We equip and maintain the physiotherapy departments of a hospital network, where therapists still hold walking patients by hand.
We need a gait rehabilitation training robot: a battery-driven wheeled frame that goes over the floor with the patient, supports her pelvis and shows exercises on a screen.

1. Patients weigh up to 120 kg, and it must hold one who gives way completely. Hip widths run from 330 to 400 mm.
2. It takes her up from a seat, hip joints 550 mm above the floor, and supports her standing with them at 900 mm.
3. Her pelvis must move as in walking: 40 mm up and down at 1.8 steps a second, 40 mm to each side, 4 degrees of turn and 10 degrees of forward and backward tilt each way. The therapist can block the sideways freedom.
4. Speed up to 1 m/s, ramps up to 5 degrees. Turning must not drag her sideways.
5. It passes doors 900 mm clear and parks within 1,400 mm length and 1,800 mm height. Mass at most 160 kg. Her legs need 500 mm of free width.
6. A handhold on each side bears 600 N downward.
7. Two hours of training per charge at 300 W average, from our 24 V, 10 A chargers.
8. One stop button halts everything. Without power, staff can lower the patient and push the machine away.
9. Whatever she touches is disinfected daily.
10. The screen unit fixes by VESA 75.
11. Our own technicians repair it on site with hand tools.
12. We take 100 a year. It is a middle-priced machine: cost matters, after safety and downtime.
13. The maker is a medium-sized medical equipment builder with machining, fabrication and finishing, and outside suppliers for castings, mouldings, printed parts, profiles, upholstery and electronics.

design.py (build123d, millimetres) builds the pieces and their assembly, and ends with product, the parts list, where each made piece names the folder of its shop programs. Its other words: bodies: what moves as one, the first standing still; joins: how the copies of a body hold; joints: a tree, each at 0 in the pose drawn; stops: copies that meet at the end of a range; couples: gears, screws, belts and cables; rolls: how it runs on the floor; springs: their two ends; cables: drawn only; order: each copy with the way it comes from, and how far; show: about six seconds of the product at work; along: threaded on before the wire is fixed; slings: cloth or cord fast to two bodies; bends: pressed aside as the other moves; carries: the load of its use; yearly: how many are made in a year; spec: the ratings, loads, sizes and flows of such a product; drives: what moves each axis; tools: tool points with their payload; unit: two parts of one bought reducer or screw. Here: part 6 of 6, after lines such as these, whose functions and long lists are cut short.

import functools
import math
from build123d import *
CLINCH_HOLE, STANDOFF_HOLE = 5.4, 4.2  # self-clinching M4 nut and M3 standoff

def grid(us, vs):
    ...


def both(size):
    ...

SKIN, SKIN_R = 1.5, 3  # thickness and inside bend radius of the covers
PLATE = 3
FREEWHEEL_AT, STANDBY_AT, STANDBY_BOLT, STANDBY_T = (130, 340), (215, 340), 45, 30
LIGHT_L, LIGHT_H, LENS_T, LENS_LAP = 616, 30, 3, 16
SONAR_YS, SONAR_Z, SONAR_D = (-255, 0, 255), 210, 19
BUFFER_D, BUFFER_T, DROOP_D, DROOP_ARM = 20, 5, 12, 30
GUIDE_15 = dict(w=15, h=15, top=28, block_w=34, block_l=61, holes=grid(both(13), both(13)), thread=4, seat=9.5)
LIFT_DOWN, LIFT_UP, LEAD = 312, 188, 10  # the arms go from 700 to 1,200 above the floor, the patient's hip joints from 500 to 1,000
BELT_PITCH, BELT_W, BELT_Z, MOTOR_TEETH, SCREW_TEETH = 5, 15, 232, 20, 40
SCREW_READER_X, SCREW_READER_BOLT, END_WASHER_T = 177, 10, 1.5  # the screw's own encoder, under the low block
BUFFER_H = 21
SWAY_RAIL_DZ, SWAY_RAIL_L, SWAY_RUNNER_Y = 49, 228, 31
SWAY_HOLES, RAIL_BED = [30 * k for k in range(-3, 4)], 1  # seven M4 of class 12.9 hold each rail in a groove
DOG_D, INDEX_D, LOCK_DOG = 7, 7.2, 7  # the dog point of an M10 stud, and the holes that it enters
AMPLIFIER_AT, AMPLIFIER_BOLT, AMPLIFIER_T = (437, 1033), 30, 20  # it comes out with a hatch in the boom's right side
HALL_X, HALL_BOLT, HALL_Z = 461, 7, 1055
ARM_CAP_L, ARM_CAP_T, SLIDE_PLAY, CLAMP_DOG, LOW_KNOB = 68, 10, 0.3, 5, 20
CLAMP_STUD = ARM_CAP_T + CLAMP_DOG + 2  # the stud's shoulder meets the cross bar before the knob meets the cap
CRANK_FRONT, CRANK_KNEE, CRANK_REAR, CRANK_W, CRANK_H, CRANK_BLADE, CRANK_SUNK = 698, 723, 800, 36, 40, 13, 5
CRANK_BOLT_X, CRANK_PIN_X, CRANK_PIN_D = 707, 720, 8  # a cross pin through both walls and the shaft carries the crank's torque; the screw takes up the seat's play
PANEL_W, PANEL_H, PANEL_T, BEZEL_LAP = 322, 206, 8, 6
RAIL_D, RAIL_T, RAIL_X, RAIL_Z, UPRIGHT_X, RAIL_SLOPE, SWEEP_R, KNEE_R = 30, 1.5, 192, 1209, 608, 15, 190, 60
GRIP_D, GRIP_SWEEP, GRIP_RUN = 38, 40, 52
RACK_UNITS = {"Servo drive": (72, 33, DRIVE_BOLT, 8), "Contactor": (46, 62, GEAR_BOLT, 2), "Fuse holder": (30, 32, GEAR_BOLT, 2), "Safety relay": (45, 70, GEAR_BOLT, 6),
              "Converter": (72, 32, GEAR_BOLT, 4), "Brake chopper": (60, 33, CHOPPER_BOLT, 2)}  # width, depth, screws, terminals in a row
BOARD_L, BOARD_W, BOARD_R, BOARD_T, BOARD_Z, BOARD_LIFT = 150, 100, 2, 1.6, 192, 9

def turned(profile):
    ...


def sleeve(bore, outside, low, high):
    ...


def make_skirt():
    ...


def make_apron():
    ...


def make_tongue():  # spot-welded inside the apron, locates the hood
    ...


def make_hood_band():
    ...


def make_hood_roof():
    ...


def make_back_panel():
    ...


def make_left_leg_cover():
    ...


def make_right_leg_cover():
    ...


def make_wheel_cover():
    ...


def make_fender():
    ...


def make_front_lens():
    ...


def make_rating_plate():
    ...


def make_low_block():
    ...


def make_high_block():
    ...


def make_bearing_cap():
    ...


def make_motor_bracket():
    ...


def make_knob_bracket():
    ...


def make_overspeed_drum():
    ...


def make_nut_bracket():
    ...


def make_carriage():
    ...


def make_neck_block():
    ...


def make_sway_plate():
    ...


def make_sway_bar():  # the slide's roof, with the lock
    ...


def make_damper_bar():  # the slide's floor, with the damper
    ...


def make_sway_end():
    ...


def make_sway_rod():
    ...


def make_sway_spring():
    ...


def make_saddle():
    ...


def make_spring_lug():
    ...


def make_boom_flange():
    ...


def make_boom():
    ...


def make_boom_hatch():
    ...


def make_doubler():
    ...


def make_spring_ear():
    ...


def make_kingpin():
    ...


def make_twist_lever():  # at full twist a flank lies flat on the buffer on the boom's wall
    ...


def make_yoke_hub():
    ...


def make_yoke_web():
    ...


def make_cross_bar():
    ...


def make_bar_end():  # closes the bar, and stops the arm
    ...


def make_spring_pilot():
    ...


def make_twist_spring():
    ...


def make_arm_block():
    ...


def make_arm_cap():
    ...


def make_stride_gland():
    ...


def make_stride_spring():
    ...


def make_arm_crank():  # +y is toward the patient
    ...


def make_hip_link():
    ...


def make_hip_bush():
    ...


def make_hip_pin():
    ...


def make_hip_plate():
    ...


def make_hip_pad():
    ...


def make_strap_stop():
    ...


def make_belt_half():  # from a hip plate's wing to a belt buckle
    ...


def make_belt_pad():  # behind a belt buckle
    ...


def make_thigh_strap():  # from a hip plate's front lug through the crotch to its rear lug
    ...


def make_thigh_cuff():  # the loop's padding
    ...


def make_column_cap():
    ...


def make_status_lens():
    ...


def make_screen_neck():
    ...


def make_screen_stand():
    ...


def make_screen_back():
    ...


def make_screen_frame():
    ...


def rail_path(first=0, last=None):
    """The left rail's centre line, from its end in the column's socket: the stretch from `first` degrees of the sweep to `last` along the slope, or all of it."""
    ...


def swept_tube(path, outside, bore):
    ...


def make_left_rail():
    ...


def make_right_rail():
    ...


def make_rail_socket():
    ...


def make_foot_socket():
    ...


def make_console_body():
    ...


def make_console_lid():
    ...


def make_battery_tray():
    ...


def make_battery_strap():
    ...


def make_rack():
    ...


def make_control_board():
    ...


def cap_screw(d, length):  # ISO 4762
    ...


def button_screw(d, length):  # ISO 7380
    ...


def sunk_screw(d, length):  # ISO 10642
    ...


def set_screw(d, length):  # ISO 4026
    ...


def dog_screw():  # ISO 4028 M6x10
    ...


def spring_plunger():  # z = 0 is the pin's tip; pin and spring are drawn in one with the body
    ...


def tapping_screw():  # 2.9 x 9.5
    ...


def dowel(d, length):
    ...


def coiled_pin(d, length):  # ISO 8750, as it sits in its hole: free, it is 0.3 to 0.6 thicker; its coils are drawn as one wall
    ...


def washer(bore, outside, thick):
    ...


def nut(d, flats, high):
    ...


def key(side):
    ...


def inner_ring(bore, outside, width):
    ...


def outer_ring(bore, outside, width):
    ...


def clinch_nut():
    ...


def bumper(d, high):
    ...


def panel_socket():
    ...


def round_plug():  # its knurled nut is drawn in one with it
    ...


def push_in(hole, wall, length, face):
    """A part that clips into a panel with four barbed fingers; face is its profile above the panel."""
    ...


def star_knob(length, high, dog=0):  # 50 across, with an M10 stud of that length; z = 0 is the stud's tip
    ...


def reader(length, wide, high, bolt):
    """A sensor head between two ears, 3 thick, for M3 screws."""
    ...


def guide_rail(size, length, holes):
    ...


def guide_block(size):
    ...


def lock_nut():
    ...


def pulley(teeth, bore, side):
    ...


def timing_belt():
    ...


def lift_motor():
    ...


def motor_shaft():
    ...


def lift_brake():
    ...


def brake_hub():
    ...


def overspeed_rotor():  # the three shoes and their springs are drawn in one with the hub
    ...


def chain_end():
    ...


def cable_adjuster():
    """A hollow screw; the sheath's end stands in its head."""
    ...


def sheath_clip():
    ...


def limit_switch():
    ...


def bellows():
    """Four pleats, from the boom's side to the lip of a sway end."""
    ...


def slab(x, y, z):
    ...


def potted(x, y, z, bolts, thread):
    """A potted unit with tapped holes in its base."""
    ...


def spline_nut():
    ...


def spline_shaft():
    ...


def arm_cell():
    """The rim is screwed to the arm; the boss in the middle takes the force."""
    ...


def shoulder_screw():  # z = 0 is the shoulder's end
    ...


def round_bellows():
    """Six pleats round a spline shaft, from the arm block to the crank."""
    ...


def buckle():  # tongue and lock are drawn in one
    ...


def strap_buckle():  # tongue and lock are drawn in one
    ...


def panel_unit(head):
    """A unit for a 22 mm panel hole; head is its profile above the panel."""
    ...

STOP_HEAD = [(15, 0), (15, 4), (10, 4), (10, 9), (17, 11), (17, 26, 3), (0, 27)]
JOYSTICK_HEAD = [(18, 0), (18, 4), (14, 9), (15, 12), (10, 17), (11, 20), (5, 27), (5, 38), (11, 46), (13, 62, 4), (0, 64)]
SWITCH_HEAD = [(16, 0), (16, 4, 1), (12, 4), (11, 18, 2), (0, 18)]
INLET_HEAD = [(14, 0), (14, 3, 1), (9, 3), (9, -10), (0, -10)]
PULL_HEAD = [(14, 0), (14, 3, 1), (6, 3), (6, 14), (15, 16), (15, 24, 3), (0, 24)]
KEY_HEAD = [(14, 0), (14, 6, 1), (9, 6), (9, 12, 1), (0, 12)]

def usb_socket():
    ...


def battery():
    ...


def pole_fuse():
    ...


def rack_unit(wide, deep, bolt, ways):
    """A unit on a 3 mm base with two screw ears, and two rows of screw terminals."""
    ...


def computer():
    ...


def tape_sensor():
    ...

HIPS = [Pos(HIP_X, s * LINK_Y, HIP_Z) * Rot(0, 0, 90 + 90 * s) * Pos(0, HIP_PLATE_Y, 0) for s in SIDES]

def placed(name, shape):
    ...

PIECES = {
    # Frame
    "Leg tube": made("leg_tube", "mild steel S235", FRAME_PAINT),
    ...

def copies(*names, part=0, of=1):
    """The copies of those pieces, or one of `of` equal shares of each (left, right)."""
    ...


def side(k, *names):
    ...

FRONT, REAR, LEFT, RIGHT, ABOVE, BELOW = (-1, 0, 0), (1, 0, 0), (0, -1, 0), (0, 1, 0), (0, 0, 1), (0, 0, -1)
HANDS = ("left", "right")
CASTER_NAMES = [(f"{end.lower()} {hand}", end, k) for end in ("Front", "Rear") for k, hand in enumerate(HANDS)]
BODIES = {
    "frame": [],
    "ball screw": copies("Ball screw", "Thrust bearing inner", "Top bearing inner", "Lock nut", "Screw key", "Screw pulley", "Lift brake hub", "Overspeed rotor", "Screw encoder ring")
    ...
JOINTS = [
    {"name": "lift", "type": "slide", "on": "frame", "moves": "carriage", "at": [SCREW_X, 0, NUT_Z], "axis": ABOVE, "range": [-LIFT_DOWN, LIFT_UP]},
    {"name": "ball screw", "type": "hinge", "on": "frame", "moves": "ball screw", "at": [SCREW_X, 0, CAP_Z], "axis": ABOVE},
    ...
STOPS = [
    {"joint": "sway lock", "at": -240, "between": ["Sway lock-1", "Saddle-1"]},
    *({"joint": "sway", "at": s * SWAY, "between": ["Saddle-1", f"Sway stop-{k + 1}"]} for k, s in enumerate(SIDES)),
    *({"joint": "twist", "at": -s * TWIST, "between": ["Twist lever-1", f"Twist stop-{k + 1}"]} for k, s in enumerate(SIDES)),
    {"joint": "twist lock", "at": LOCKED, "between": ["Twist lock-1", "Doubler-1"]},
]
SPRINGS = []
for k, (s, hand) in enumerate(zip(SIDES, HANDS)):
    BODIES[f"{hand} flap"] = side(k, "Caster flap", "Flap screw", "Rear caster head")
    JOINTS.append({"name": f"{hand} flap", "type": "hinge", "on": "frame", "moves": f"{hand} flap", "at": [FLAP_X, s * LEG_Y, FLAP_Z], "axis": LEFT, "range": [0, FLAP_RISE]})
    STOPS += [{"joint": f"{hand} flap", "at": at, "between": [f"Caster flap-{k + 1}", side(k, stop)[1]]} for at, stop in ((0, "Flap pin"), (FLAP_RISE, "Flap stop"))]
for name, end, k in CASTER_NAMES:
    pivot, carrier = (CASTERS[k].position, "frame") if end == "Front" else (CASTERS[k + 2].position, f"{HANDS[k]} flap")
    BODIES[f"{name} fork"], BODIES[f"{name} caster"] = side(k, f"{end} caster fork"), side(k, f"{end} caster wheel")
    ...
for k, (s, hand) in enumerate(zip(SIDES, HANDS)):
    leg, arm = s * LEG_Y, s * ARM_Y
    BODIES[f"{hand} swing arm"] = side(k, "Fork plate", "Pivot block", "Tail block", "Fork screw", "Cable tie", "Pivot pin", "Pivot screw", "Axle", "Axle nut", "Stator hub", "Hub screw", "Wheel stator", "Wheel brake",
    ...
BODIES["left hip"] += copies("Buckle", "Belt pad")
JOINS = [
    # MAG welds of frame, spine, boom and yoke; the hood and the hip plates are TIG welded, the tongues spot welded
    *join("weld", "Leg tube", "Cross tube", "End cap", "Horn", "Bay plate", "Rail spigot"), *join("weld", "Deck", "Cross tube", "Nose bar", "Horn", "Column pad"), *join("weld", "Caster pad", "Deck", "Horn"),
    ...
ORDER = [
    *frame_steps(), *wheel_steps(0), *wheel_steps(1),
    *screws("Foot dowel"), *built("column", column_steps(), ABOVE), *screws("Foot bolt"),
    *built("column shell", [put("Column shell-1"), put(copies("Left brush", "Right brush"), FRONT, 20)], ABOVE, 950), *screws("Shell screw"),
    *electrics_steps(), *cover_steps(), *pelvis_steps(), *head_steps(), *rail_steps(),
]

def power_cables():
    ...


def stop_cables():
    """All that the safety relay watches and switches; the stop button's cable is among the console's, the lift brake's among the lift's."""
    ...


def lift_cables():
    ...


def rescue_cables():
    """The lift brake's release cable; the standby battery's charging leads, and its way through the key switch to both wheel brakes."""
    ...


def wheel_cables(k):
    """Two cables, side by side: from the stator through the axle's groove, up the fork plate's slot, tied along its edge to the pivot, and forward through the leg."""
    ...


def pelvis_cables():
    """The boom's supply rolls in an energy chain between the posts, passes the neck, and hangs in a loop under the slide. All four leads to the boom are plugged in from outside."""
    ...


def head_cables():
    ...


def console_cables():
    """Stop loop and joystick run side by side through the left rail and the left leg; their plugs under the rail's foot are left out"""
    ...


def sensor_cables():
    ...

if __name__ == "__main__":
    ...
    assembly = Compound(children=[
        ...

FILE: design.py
        *placed("Nut bracket", make_nut_bracket()),  # Nut bracket
        *placed("Nut screw", cap_screw(6, 30)),  # Nut screw
        *placed("Cell screw", cap_screw(6, 45)),  # Cell screw
        *placed("Low block", make_low_block()),  # Low block
        *placed("High block", make_high_block()),  # High block
        *placed("Bearing cap", make_bearing_cap()),  # Bearing cap
        *placed("Bearing cap screw", sunk_screw(4, 12)),  # Bearing cap screw
        *placed("Thrust bearing inner", inner_ring(15, 32, 9)),  # Thrust bearing inner
        *placed("Thrust bearing outer", outer_ring(15, 32, 9)),  # Thrust bearing outer
        *placed("Top bearing inner", inner_ring(15, 32, 9)),  # Top bearing inner
        *placed("Top bearing outer", outer_ring(15, 32, 9)),  # Top bearing outer
        *placed("Lock nut", lock_nut()),  # Lock nut
        *placed("Lift buffer", washer(24, 44, BUFFER_H)),  # Lift buffer
        *placed("Block screw", cap_screw(6, 65)),  # Block screw
        *placed("Block dowel", dowel(8, 20)),  # Block dowel
        *placed("Lift brake", lift_brake()),  # Lift brake
        *placed("Lift brake hub", brake_hub()),  # Lift brake hub
        *placed("Lift brake screw", cap_screw(4, 40)),  # Lift brake screw
        *placed("Overspeed drum", make_overspeed_drum()),  # Overspeed drum
        *placed("Overspeed rotor", overspeed_rotor()),  # Overspeed rotor
        *placed("Screw key", key(4)),  # Screw key
        *placed("Screw pulley", pulley(SCREW_TEETH, 12, 4)),  # Screw pulley
        *placed("Motor pulley", pulley(MOTOR_TEETH, 14, 5)),  # Motor pulley
        *placed("Hub set screw", set_screw(4, 6)),  # Hub set screw
        *placed("End washer", washer(4.3, 20, END_WASHER_T)),  # End washer
        *placed("End screw", button_screw(4, 10)),  # End screw
        *placed("Screw encoder ring", washer(40, 64, 2)),  # Screw encoder ring
        *placed("Screw encoder head", reader(28, 12, 10, SCREW_READER_BOLT)),  # Screw encoder head
        *placed("Screw encoder screw", button_screw(3, 8)),  # Screw encoder screw
        *placed("Timing belt", timing_belt()),  # Timing belt
        *placed("Lift motor", lift_motor()),  # Lift motor
        *placed("Lift motor shaft", motor_shaft()),  # Lift motor shaft
        *placed("Motor key", key(5)),  # Motor key
        *placed("Motor bracket", make_motor_bracket()),  # Motor bracket
        *placed("Motor screw", cap_screw(5, 12)),  # Motor screw
        *placed("Bracket screw", cap_screw(6, 14)),  # Bracket screw
        *placed("Limit switch", limit_switch()),  # Limit switch
        *placed("Limit screw", cap_screw(3, 30)),  # Limit screw
        *placed("Release adjuster", cable_adjuster()),  # Release adjuster
        *placed("Adjuster nut", nut(5, 8, 2.7)),  # Adjuster nut
        *placed("Release nipple", washer(1.6, 6, 4)),  # Release nipple
        *placed("Sheath clip", sheath_clip()),  # Sheath clip
        *placed("Knob bracket", make_knob_bracket()),  # Knob bracket
        *placed("Knob bracket screw", button_screw(5, 10)),  # Knob bracket screw
        *placed("Lowering knob", panel_unit(PULL_HEAD)),  # Lowering knob
        *placed("Chain end", chain_end()),  # Chain end
        *placed("Chain screw", cap_screw(3, 12)),  # Chain screw
        *placed("Carriage", make_carriage()),  # Carriage
        *placed("Runner screw", cap_screw(5, 25)),  # Runner screw
        *placed("Nut bracket screw", cap_screw(6, 35)),  # Nut bracket screw
        *placed("Neck block", make_neck_block()),  # Neck block
        *placed("Neck dowel", dowel(8, 50)),  # Neck dowel
        *placed("Neck bolt", cap_screw(10, 45)),  # Neck bolt
        *placed("Sway plate", make_sway_plate()),  # Sway plate
        *placed("Sway rail", guide_rail(GUIDE_15, SWAY_RAIL_L, SWAY_HOLES)),  # Sway rail
        *placed("Sway runner", guide_block(GUIDE_15)),  # Sway runner
        *placed("Sway rail screw", cap_screw(4, 20)),  # Sway rail screw
        *placed("Sway bar", make_sway_bar()),  # Sway bar
        *placed("Damper bar", make_damper_bar()),  # Damper bar
        *placed("Sway bar screw", button_screw(5, 30)),  # Sway bar screw
        *placed("Sway end", make_sway_end()),  # Sway end
        *placed("Sway end screw", button_screw(4, 10)),  # Sway end screw
        *placed("Sway rod", make_sway_rod()),  # Sway rod
        *placed("Sway rod screw", button_screw(5, 12)),  # Sway rod screw
        *placed("Sway spring", make_sway_spring()),  # Sway spring
        *placed("Sway bellows", bellows()),  # Sway bellows
        *placed("Sway stop", bumper(12, 5)),  # Sway stop
        *placed("Sway scale", slab(10, 140, 1.5)),  # Sway scale
        *placed("Sway reader", reader(32, 12, 24.5, 12)),  # Sway reader
        *placed("Sway reader screw", button_screw(3, 10)),  # Sway reader screw
        *placed("Saddle", make_saddle()),  # Saddle
        *placed("Spring lug", make_spring_lug()),  # Spring lug
        *placed("Saddle screw", cap_screw(4, 12)),  # Saddle screw
        *placed("Lug screw", cap_screw(4, 16)),  # Lug screw
        *placed("Sway lock", star_knob(16, 28)),  # Sway lock
        *placed("Sway damper", spring_plunger()),  # Sway damper
        *placed("Boom flange", make_boom_flange()),  # Boom flange
        *placed("Boom", make_boom()),  # Boom
        *placed("Doubler", make_doubler()),  # Doubler
        *placed("Spring ear", make_spring_ear()),  # Spring ear
        *placed("Flange screw", cap_screw(6, 20)),  # Flange screw
        *placed("Amplifier", potted(74, 50, AMPLIFIER_T, grid(both(AMPLIFIER_BOLT), (0,)), 4)),  # Amplifier
        *placed("Amplifier screw", button_screw(4, 8)),  # Amplifier screw
        *placed("Boom hatch", make_boom_hatch()),  # Boom hatch
        *placed("Hatch screw", button_screw(4, 6)),  # Hatch screw
        *placed("Twist sensor", potted(16, 24, 32, grid((0,), both(HALL_BOLT)), 3)),  # Twist sensor
        *placed("Twist sensor screw", button_screw(3, 8)),  # Twist sensor screw
        *placed("Twist magnet", dowel(6, 3)),  # Twist magnet
        *placed("Boom socket", panel_socket()),  # Boom socket
        *placed("Boom plug", round_plug()),  # Boom plug
        *placed("Kingpin", make_kingpin()),  # Kingpin
        *placed("Kingpin nut", nut(16, 24, 16)),  # Kingpin nut
        *placed("Kingpin spacer", washer(20.1, 28, 3)),  # Kingpin spacer
        *placed("Twist bearing cone", turned([(10, 0), (13, 0), (16.5, 15), (10, 15)])),  # Twist bearing cone
        *placed("Twist bearing cup", turned([(13.1, 0), (21, 0), (21, 12), (15.9, 12)])),  # Twist bearing cup
        *placed("Yoke hub", make_yoke_hub()),  # Yoke hub
        *placed("Yoke web", make_yoke_web()),  # Yoke web
        *placed("Twist lever", make_twist_lever()),  # Twist lever
        *placed("Cross bar", make_cross_bar()),  # Cross bar
        *placed("Bar end", make_bar_end()),  # Bar end
        *placed("Twist spring", make_twist_spring()),  # Twist spring
        *placed("Spring pilot", make_spring_pilot()),  # Spring pilot
        *placed("Twist stop", bumper(BUFFER_D, BUFFER_T)),  # Twist stop
        *placed("Twist lock", star_knob(20, LOW_KNOB, LOCK_DOG)),  # Twist lock
        *placed("Arm stop", cap_screw(6, 8)),  # Arm stop
        *placed("Arm block", make_arm_block()),  # Arm block
        *placed("Arm cap", make_arm_cap()),  # Arm cap
        *placed("Arm cap screw", cap_screw(6, 16)),  # Arm cap screw
        *placed("Arm clamp", star_knob(CLAMP_STUD, LOW_KNOB, CLAMP_DOG)),  # Arm clamp
        *placed("Spline nut", spline_nut()),  # Spline nut
        *placed("Spline shaft", spline_shaft()),  # Spline shaft
        *placed("Spline set screw", dog_screw()),  # Spline set screw
        *placed("Arm cell", arm_cell()),  # Arm cell
        *placed("Arm cell screw", cap_screw(4, 12)),  # Arm cell screw
        *placed("Stride rod", shoulder_screw()),  # Stride rod
        *placed("Stride gland", make_stride_gland()),  # Stride gland
        *placed("Stride spring", make_stride_spring()),  # Stride spring
        *placed("Arm bellows", round_bellows()),  # Arm bellows
        *placed("Arm crank", make_arm_crank()),  # Arm crank
        *placed("Crank screw", button_screw(6, 20)),  # Crank screw
        *placed("Crank pin", coiled_pin(CRANK_PIN_D, CRANK_H)),  # Crank pin
        *placed("Hip link", make_hip_link()),  # Hip link
        *placed("Link screw", button_screw(6, 30)),  # Link screw
        *placed("Hip bush", make_hip_bush()),  # Hip bush
        *placed("Hip pin", make_hip_pin()),  # Hip pin
        *placed("Hip plate", make_hip_plate()),  # Hip plate
        *placed("Hip stop", dowel(8.015, 16)),  # Hip stop
        *placed("Hip washer", washer(6.6, 22, 2)),  # Hip washer
        *placed("Hip screw", button_screw(6, 12)),  # Hip screw
        *placed("Hip pad", make_hip_pad()),  # Hip pad
        *placed("Belt half", make_belt_half()),  # Belt half
        *placed("Buckle", buckle()),  # Buckle
        *placed("Belt pad", make_belt_pad()),  # Belt pad
        *placed("Strap buckle", strap_buckle()),  # Strap buckle
        *placed("Buckle screw", button_screw(6, 12)),  # Buckle screw
        *placed("Thigh strap", make_thigh_strap()),  # Thigh strap
        *placed("Thigh cuff", make_thigh_cuff()),  # Thigh cuff
        *placed("Strap stop", make_strap_stop()),  # Strap stop
        *placed("Battery tray", make_battery_tray()),  # Battery tray
        *placed("Battery", battery()),  # Battery
        *placed("Pole fuse", pole_fuse()),  # Pole fuse
        *placed("Pole screw", cap_screw(6, 30)),  # Pole screw
        *placed("Battery strap", make_battery_strap()),  # Battery strap
        *placed("Strap screw", button_screw(5, 10)),  # Strap screw
        *placed("Rack", make_rack()),  # Rack
        *placed("Rack nut", clinch_nut()),  # Rack nut
        *placed("Rack screw", button_screw(5, 8)),  # Rack screw
        *placed("Servo drive", rack_unit(*RACK_UNITS["Servo drive"])),  # Servo drive
        *placed("Contactor", rack_unit(*RACK_UNITS["Contactor"])),  # Contactor
        *placed("Fuse holder", rack_unit(*RACK_UNITS["Fuse holder"])),  # Fuse holder
        *placed("Safety relay", rack_unit(*RACK_UNITS["Safety relay"])),  # Safety relay
        *placed("Converter", rack_unit(*RACK_UNITS["Converter"])),  # Converter
        *placed("Drive screw", button_screw(4, 8)),  # Drive screw
        *placed("Gear screw", button_screw(4, 8)),  # Gear screw
        *placed("Brake chopper", rack_unit(*RACK_UNITS["Brake chopper"])),  # Brake chopper
        *placed("Chopper screw", button_screw(4, 8)),  # Chopper screw
        *placed("Control board", make_control_board()),  # Control board
        *placed("Standoff", washer(3, STANDOFF_HOLE, BOARD_LIFT + PLATE)),  # Standoff
        *placed("Board screw", button_screw(3, 6)),  # Board screw
        *placed("Tape sensor", tape_sensor()),  # Tape sensor
        *placed("Tape sensor screw", button_screw(4, 20)),  # Tape sensor screw
        *placed("Skirt", make_skirt()),  # Skirt
        *placed("Skirt front screw", button_screw(4, 6)),  # Skirt front screw
        *placed("Skirt side screw", button_screw(4, 6)),  # Skirt side screw
        *placed("Apron", make_apron()),  # Apron
        *placed("Tongue", make_tongue()),  # Tongue
        *placed("Apron screw", button_screw(4, 6)),  # Apron screw
        *placed("Sonar", push_in(SONAR_D, SKIN, 18, [(11.5, 0), (11.5, 1.2, 0.6), (8, 1.2), (8, 0.4), (0, 0.4)])),  # Sonar
        *placed("Front lens", make_front_lens()),  # Front lens
        *placed("Front light", slab(16, LIGHT_L - 16, 8)),  # Front light
        *placed("Hood band", make_hood_band()),  # Hood band
        *placed("Hood roof", make_hood_roof()),  # Hood roof
        *placed("Hood nut", clinch_nut()),  # Hood nut
        *placed("Back panel", make_back_panel()),  # Back panel
        *placed("Back screw", button_screw(4, 6)),  # Back screw
        *placed("Hood screw", button_screw(4, 6)),  # Hood screw
        *placed("Main switch", panel_unit(SWITCH_HEAD)),  # Main switch
        *placed("Charging socket", panel_unit(INLET_HEAD)),  # Charging socket
        *placed("Freewheel switch", panel_unit(KEY_HEAD)),  # Freewheel switch
        *placed("Standby battery", potted(36, 110, STANDBY_T, grid((0,), both(STANDBY_BOLT)), 4)),  # Standby battery
        *placed("Standby screw", button_screw(4, 8)),  # Standby screw
        *placed("Panel nut", nut(22, 26, 4)),  # Panel nut
        *placed("Left leg cover", make_left_leg_cover()),  # Left leg cover
        *placed("Right leg cover", make_right_leg_cover()),  # Right leg cover
        *placed("Leg bush", washer(10, 14.4, 8)),  # Leg bush
        *placed("Leg cover screw", button_screw(4, 6)),  # Leg cover screw
        *placed("Wheel cover", make_wheel_cover()),  # Wheel cover
        *placed("Wheel cover screw", button_screw(4, 8)),  # Wheel cover screw
        *placed("Fender", make_fender()),  # Fender
        *placed("Fender screw", button_screw(4, 12)),  # Fender screw
        *placed("Rating plate", make_rating_plate()),  # Rating plate
        *placed("Screen stand", make_screen_stand()),  # Screen stand
        *placed("Stand screw", cap_screw(5, 10)),  # Stand screw
        *placed("Column cap", make_column_cap()),  # Column cap
        *placed("Column cap screw", cap_screw(4, 16)),  # Column cap screw
        *placed("Status light", slab(10, 128, 2.5)),  # Status light
        *placed("Status lens", make_status_lens()),  # Status lens
        *placed("Screen neck", make_screen_neck()),  # Screen neck
        *placed("Neck screw", button_screw(3, 5)),  # Neck screw
        *placed("Screen back", make_screen_back()),  # Screen back
        *placed("VESA nut", clinch_nut()),  # VESA nut
        *placed("VESA screw", button_screw(4, 10)),  # VESA screw
        *placed("Computer", computer()),  # Computer
        *placed("Computer screw", button_screw(3, 5)),  # Computer screw
        *placed("Screen frame", make_screen_frame()),  # Screen frame
        *placed("Touch panel", slab(PANEL_H, PANEL_W, PANEL_T)),  # Touch panel
        *placed("Screen screw", tapping_screw()),  # Screen screw
        *placed("Left rail", make_left_rail()),  # Left rail
        *placed("Right rail", make_right_rail()),  # Right rail
        *placed("Rail socket", make_rail_socket()),  # Rail socket
        *placed("Foot socket", make_foot_socket()),  # Foot socket
        *placed("Socket bolt", cap_screw(10, 20)),  # Socket bolt
        *placed("Rail set screw", set_screw(6, 16)),  # Rail set screw
        *placed("Grip", swept_tube(rail_path(90 - GRIP_SWEEP, GRIP_RUN), GRIP_D, RAIL_D + 0.05)),  # Grip
        *placed("Console body", make_console_body()),  # Console body
        *placed("Console lid", make_console_lid()),  # Console lid
        *placed("Console insert", turned(sleeve(4, 5, -8, 0))),  # Console insert
        *placed("Console screw", cap_screw(4, 20)),  # Console screw
        *placed("Console pin screw", cap_screw(4, 40)),  # Console pin screw
        *placed("Stop button", panel_unit(STOP_HEAD)),  # Stop button
        *placed("Joystick", panel_unit(JOYSTICK_HEAD)),  # Joystick
        *placed("USB socket", usb_socket()),  # USB socket
        *placed("USB screw", button_screw(3, 8)),  # USB screw
    ])

product = {
    "name": "Gait rehabilitation training robot",
    "yearly": 100,
    "pieces": PIECES,  # a bought unit of several materials lists its main one
    "bodies": BODIES,
    "joins": JOINS,
    "joints": JOINTS,
    "stops": STOPS,
    "springs": SPRINGS,
    "couples": [
        {"follows": "ball screw", "drive": "lift", "ratio": -360 / LEAD, "between": ["Ball screw-1", "Ball nut-1"], "unit": True},
        {"follows": "lift rotor", "drive": "ball screw", "between": ["Motor pulley-1", "Screw pulley-1"], "belt": "Timing belt-1"},
    ],
    "drives": [
        # With 120 kg hanging, starting at 0.5 m/s2 asks 9 N m of each wheel, and a slope of 5 degrees 13.5. Each tyre then carries about 800 N and, at a friction of 0.5, grips up to 40 N m;
        *({"joint": f"{hand} wheel", "by": side(k, "Wheel stator", "Wheel rotor"), "rated": 12, "peak": 30, "speed": 573, "brake": True} for k, hand in enumerate(HANDS)),
        # 1.91 N m at 3,000 rpm, 2:1 and a lead of 10 give 2,040 N at 85% efficiency, and 250 mm/s: a pelvis that rises and falls by 40 at 1.8 steps a second asks 226
        {"joint": "lift", "by": ["Lift motor-1", "Lift motor shaft-1"], "rated": 2040, "peak": 4000, "speed": 250, "brake": True},
    ],
    "tools": [{"on": f"Hip plate-{k + 1}", "at": list(hip.position), "payload_kg": 60} for k, hip in enumerate(HIPS)],  # a patient of 120 kg
    "rolls": {"along": FRONT, "wheels": [*([f"{hand} wheel", f"Tyre-{k + 1}"] for k, hand in enumerate(HANDS)), *([f"{name} caster", f"{end} caster wheel-{k + 1}"] for name, end, k in CASTER_NAMES)]},
    "slings": [[belt, "right hip", "left hip"] for belt in side(1, "Belt half")] + [[bellows, "carriage", "boom"] for bellows in copies("Sway bellows")]
    + [[bellows, f"{hand} arm", f"{hand} crank"] for bellows, hand in zip(copies("Arm bellows"), HANDS)],
    "bends": [[brush, neck] for brush in copies("Left brush", "Right brush") for neck in copies("Neck block", "Neck bolt", "Neck dowel")],  # the neck parts the bristles
    # Supply: the battery gives 24 V (30 Ah) through the 60 A fuse on its pole and the main switch to the fuse holder. Behind its 50 A fuse and the contactor lies the drives' bus (6 mm2; 12 A walking,
    #   50 A peak); behind its 7.5 A fuse, never cut by a stop, the 24 V for safety relay, control board (0.7 A) and converter. The converter gives 12 V, 5 A to computer and panel (1.3 A),
    #   the control board 5 V, 0.2 A to sonars and joystick, and 3.3 V to its processor. The charging socket (10 A) goes to the pole's 15 A fuse; its inhibit pin holds the safety relay open.
    #   A brake chopper on the bus burns what the battery can't take, with the contactor open or the battery full: 270 W when lowering, 900 W at most, at 31 V.
    # Drive 1: lift motor (2.5 mm2, PTFE; 30 A rated) and its encoder; lift brake (0.35 A) on the brake output; both limit switches on its inputs.
    #   The screw's own encoder is on its second input: if screw and motor differ by 1 mm of lift, as when the belt slips or breaks, it sets the brake, and the patient drops about 20.
    # Drives 2 and 3: left and right wheel, each with one cable for its three phases (0.75 mm2, PTFE; 10 A rated, 25 A peak) and one for brake (0.85 A to open, 0.4 A held) and encoder.
    #   Inside the wheel the leads of brake and encoder are spliced into theirs at the stator; the splice is left out
    # Stop: two contacts of the button, and the freewheel key's NC contact, lie in the safety relay's channels. Its own contacts open both torque-off channels of every drive, the leads of
    #   all three brakes and the contactor's coil, so the motors go limp and the brakes fall in whatever the bus or the software does. The joystick's button resets it, but only while the
    #   contactor's mirror contact shows that it has opened. The control board's watchdog lies in the relay's return lead: it drops the relay if the processor stops or calls for it.
    # Without power: the red knob in the back panel lifts the lift brake for as long as it is pulled, and drive 1, which shorts its motor through 0.15 ohm when unpowered, lets 120 kg sink at 40 mm/s;
    #   with the belt gone, the centrifugal brake on the screw holds that to 400 mm/s. The key switch beside the knob takes both wheel brakes off their drives and onto the standby battery
    #   (1.7 A, 20 minutes), so that the robot can be pushed. While the key is turned nothing resets, lifts or drives, and the stop button's third contact, in the standby lead, still sets the brakes.
    #   The standby battery charges from the 7.5 A fuse whenever the main switch is on.
    # Control board: CAN to drives, tape sensor, amplifier and computer; inputs for three sonars, joystick (behind a 0.1 A resettable fuse) and the relay's state; outputs for both lights and the reset.
    #   The console's USB socket belongs to the computer, which also feeds it; the board only passes its leads on.
    # Amplifier, on the boom's hatch: lift cell and both arm cells on its bridge inputs, the sway reader on its counter, the twist sensor on its 0-5 V input. There is no fan.
    "cables": [*power_cables(), *stop_cables(), *lift_cables(), *rescue_cables(), *wheel_cables(0), *wheel_cables(1), *pelvis_cables(), *head_cables(), *console_cables(), *sensor_cables()],
    "order": ORDER,
    "carries": [{"on": copies("Hip plate"), "newtons": 1200}],
    "show": [
        {"move": {"lift": -262, "left hip": 10, "right hip": 10}, "seconds": 1.6},
        {"move": {"lift": 80, "left hip": 0, "right hip": 0}, "seconds": 2.1},
        {"light": True, "seconds": 0.3},
        {"move": {"roll": 200, "sway": -18, "twist": -3, "left stride": -15, "right stride": 15, "lift": 65}, "seconds": 0.8, "steady": True},
        {"move": {"roll": 450, "sway": 18, "twist": 3, "left stride": 15, "right stride": -15, "lift": 90}, "seconds": 1, "steady": True},
        {"move": {"roll": 700, "sway": -18, "twist": -3, "left stride": -15, "right stride": 15, "lift": 65}, "seconds": 1, "steady": True},
        {"move": {"roll": 830, "sway": 0, "twist": 0, "left stride": 0, "right stride": 0, "lift": 80}, "seconds": 0.6},
    ],
    "spec": {"size": [1211, 750, 1611], "grams": 120000, "volts": 24, "watts": 300, "run_hours": 2, "mates": [["Screen back-1", "VESA 75"]],
             "loads": [{"on": "Right rail-1", "newtons": 600, "way": BELOW}]},
}
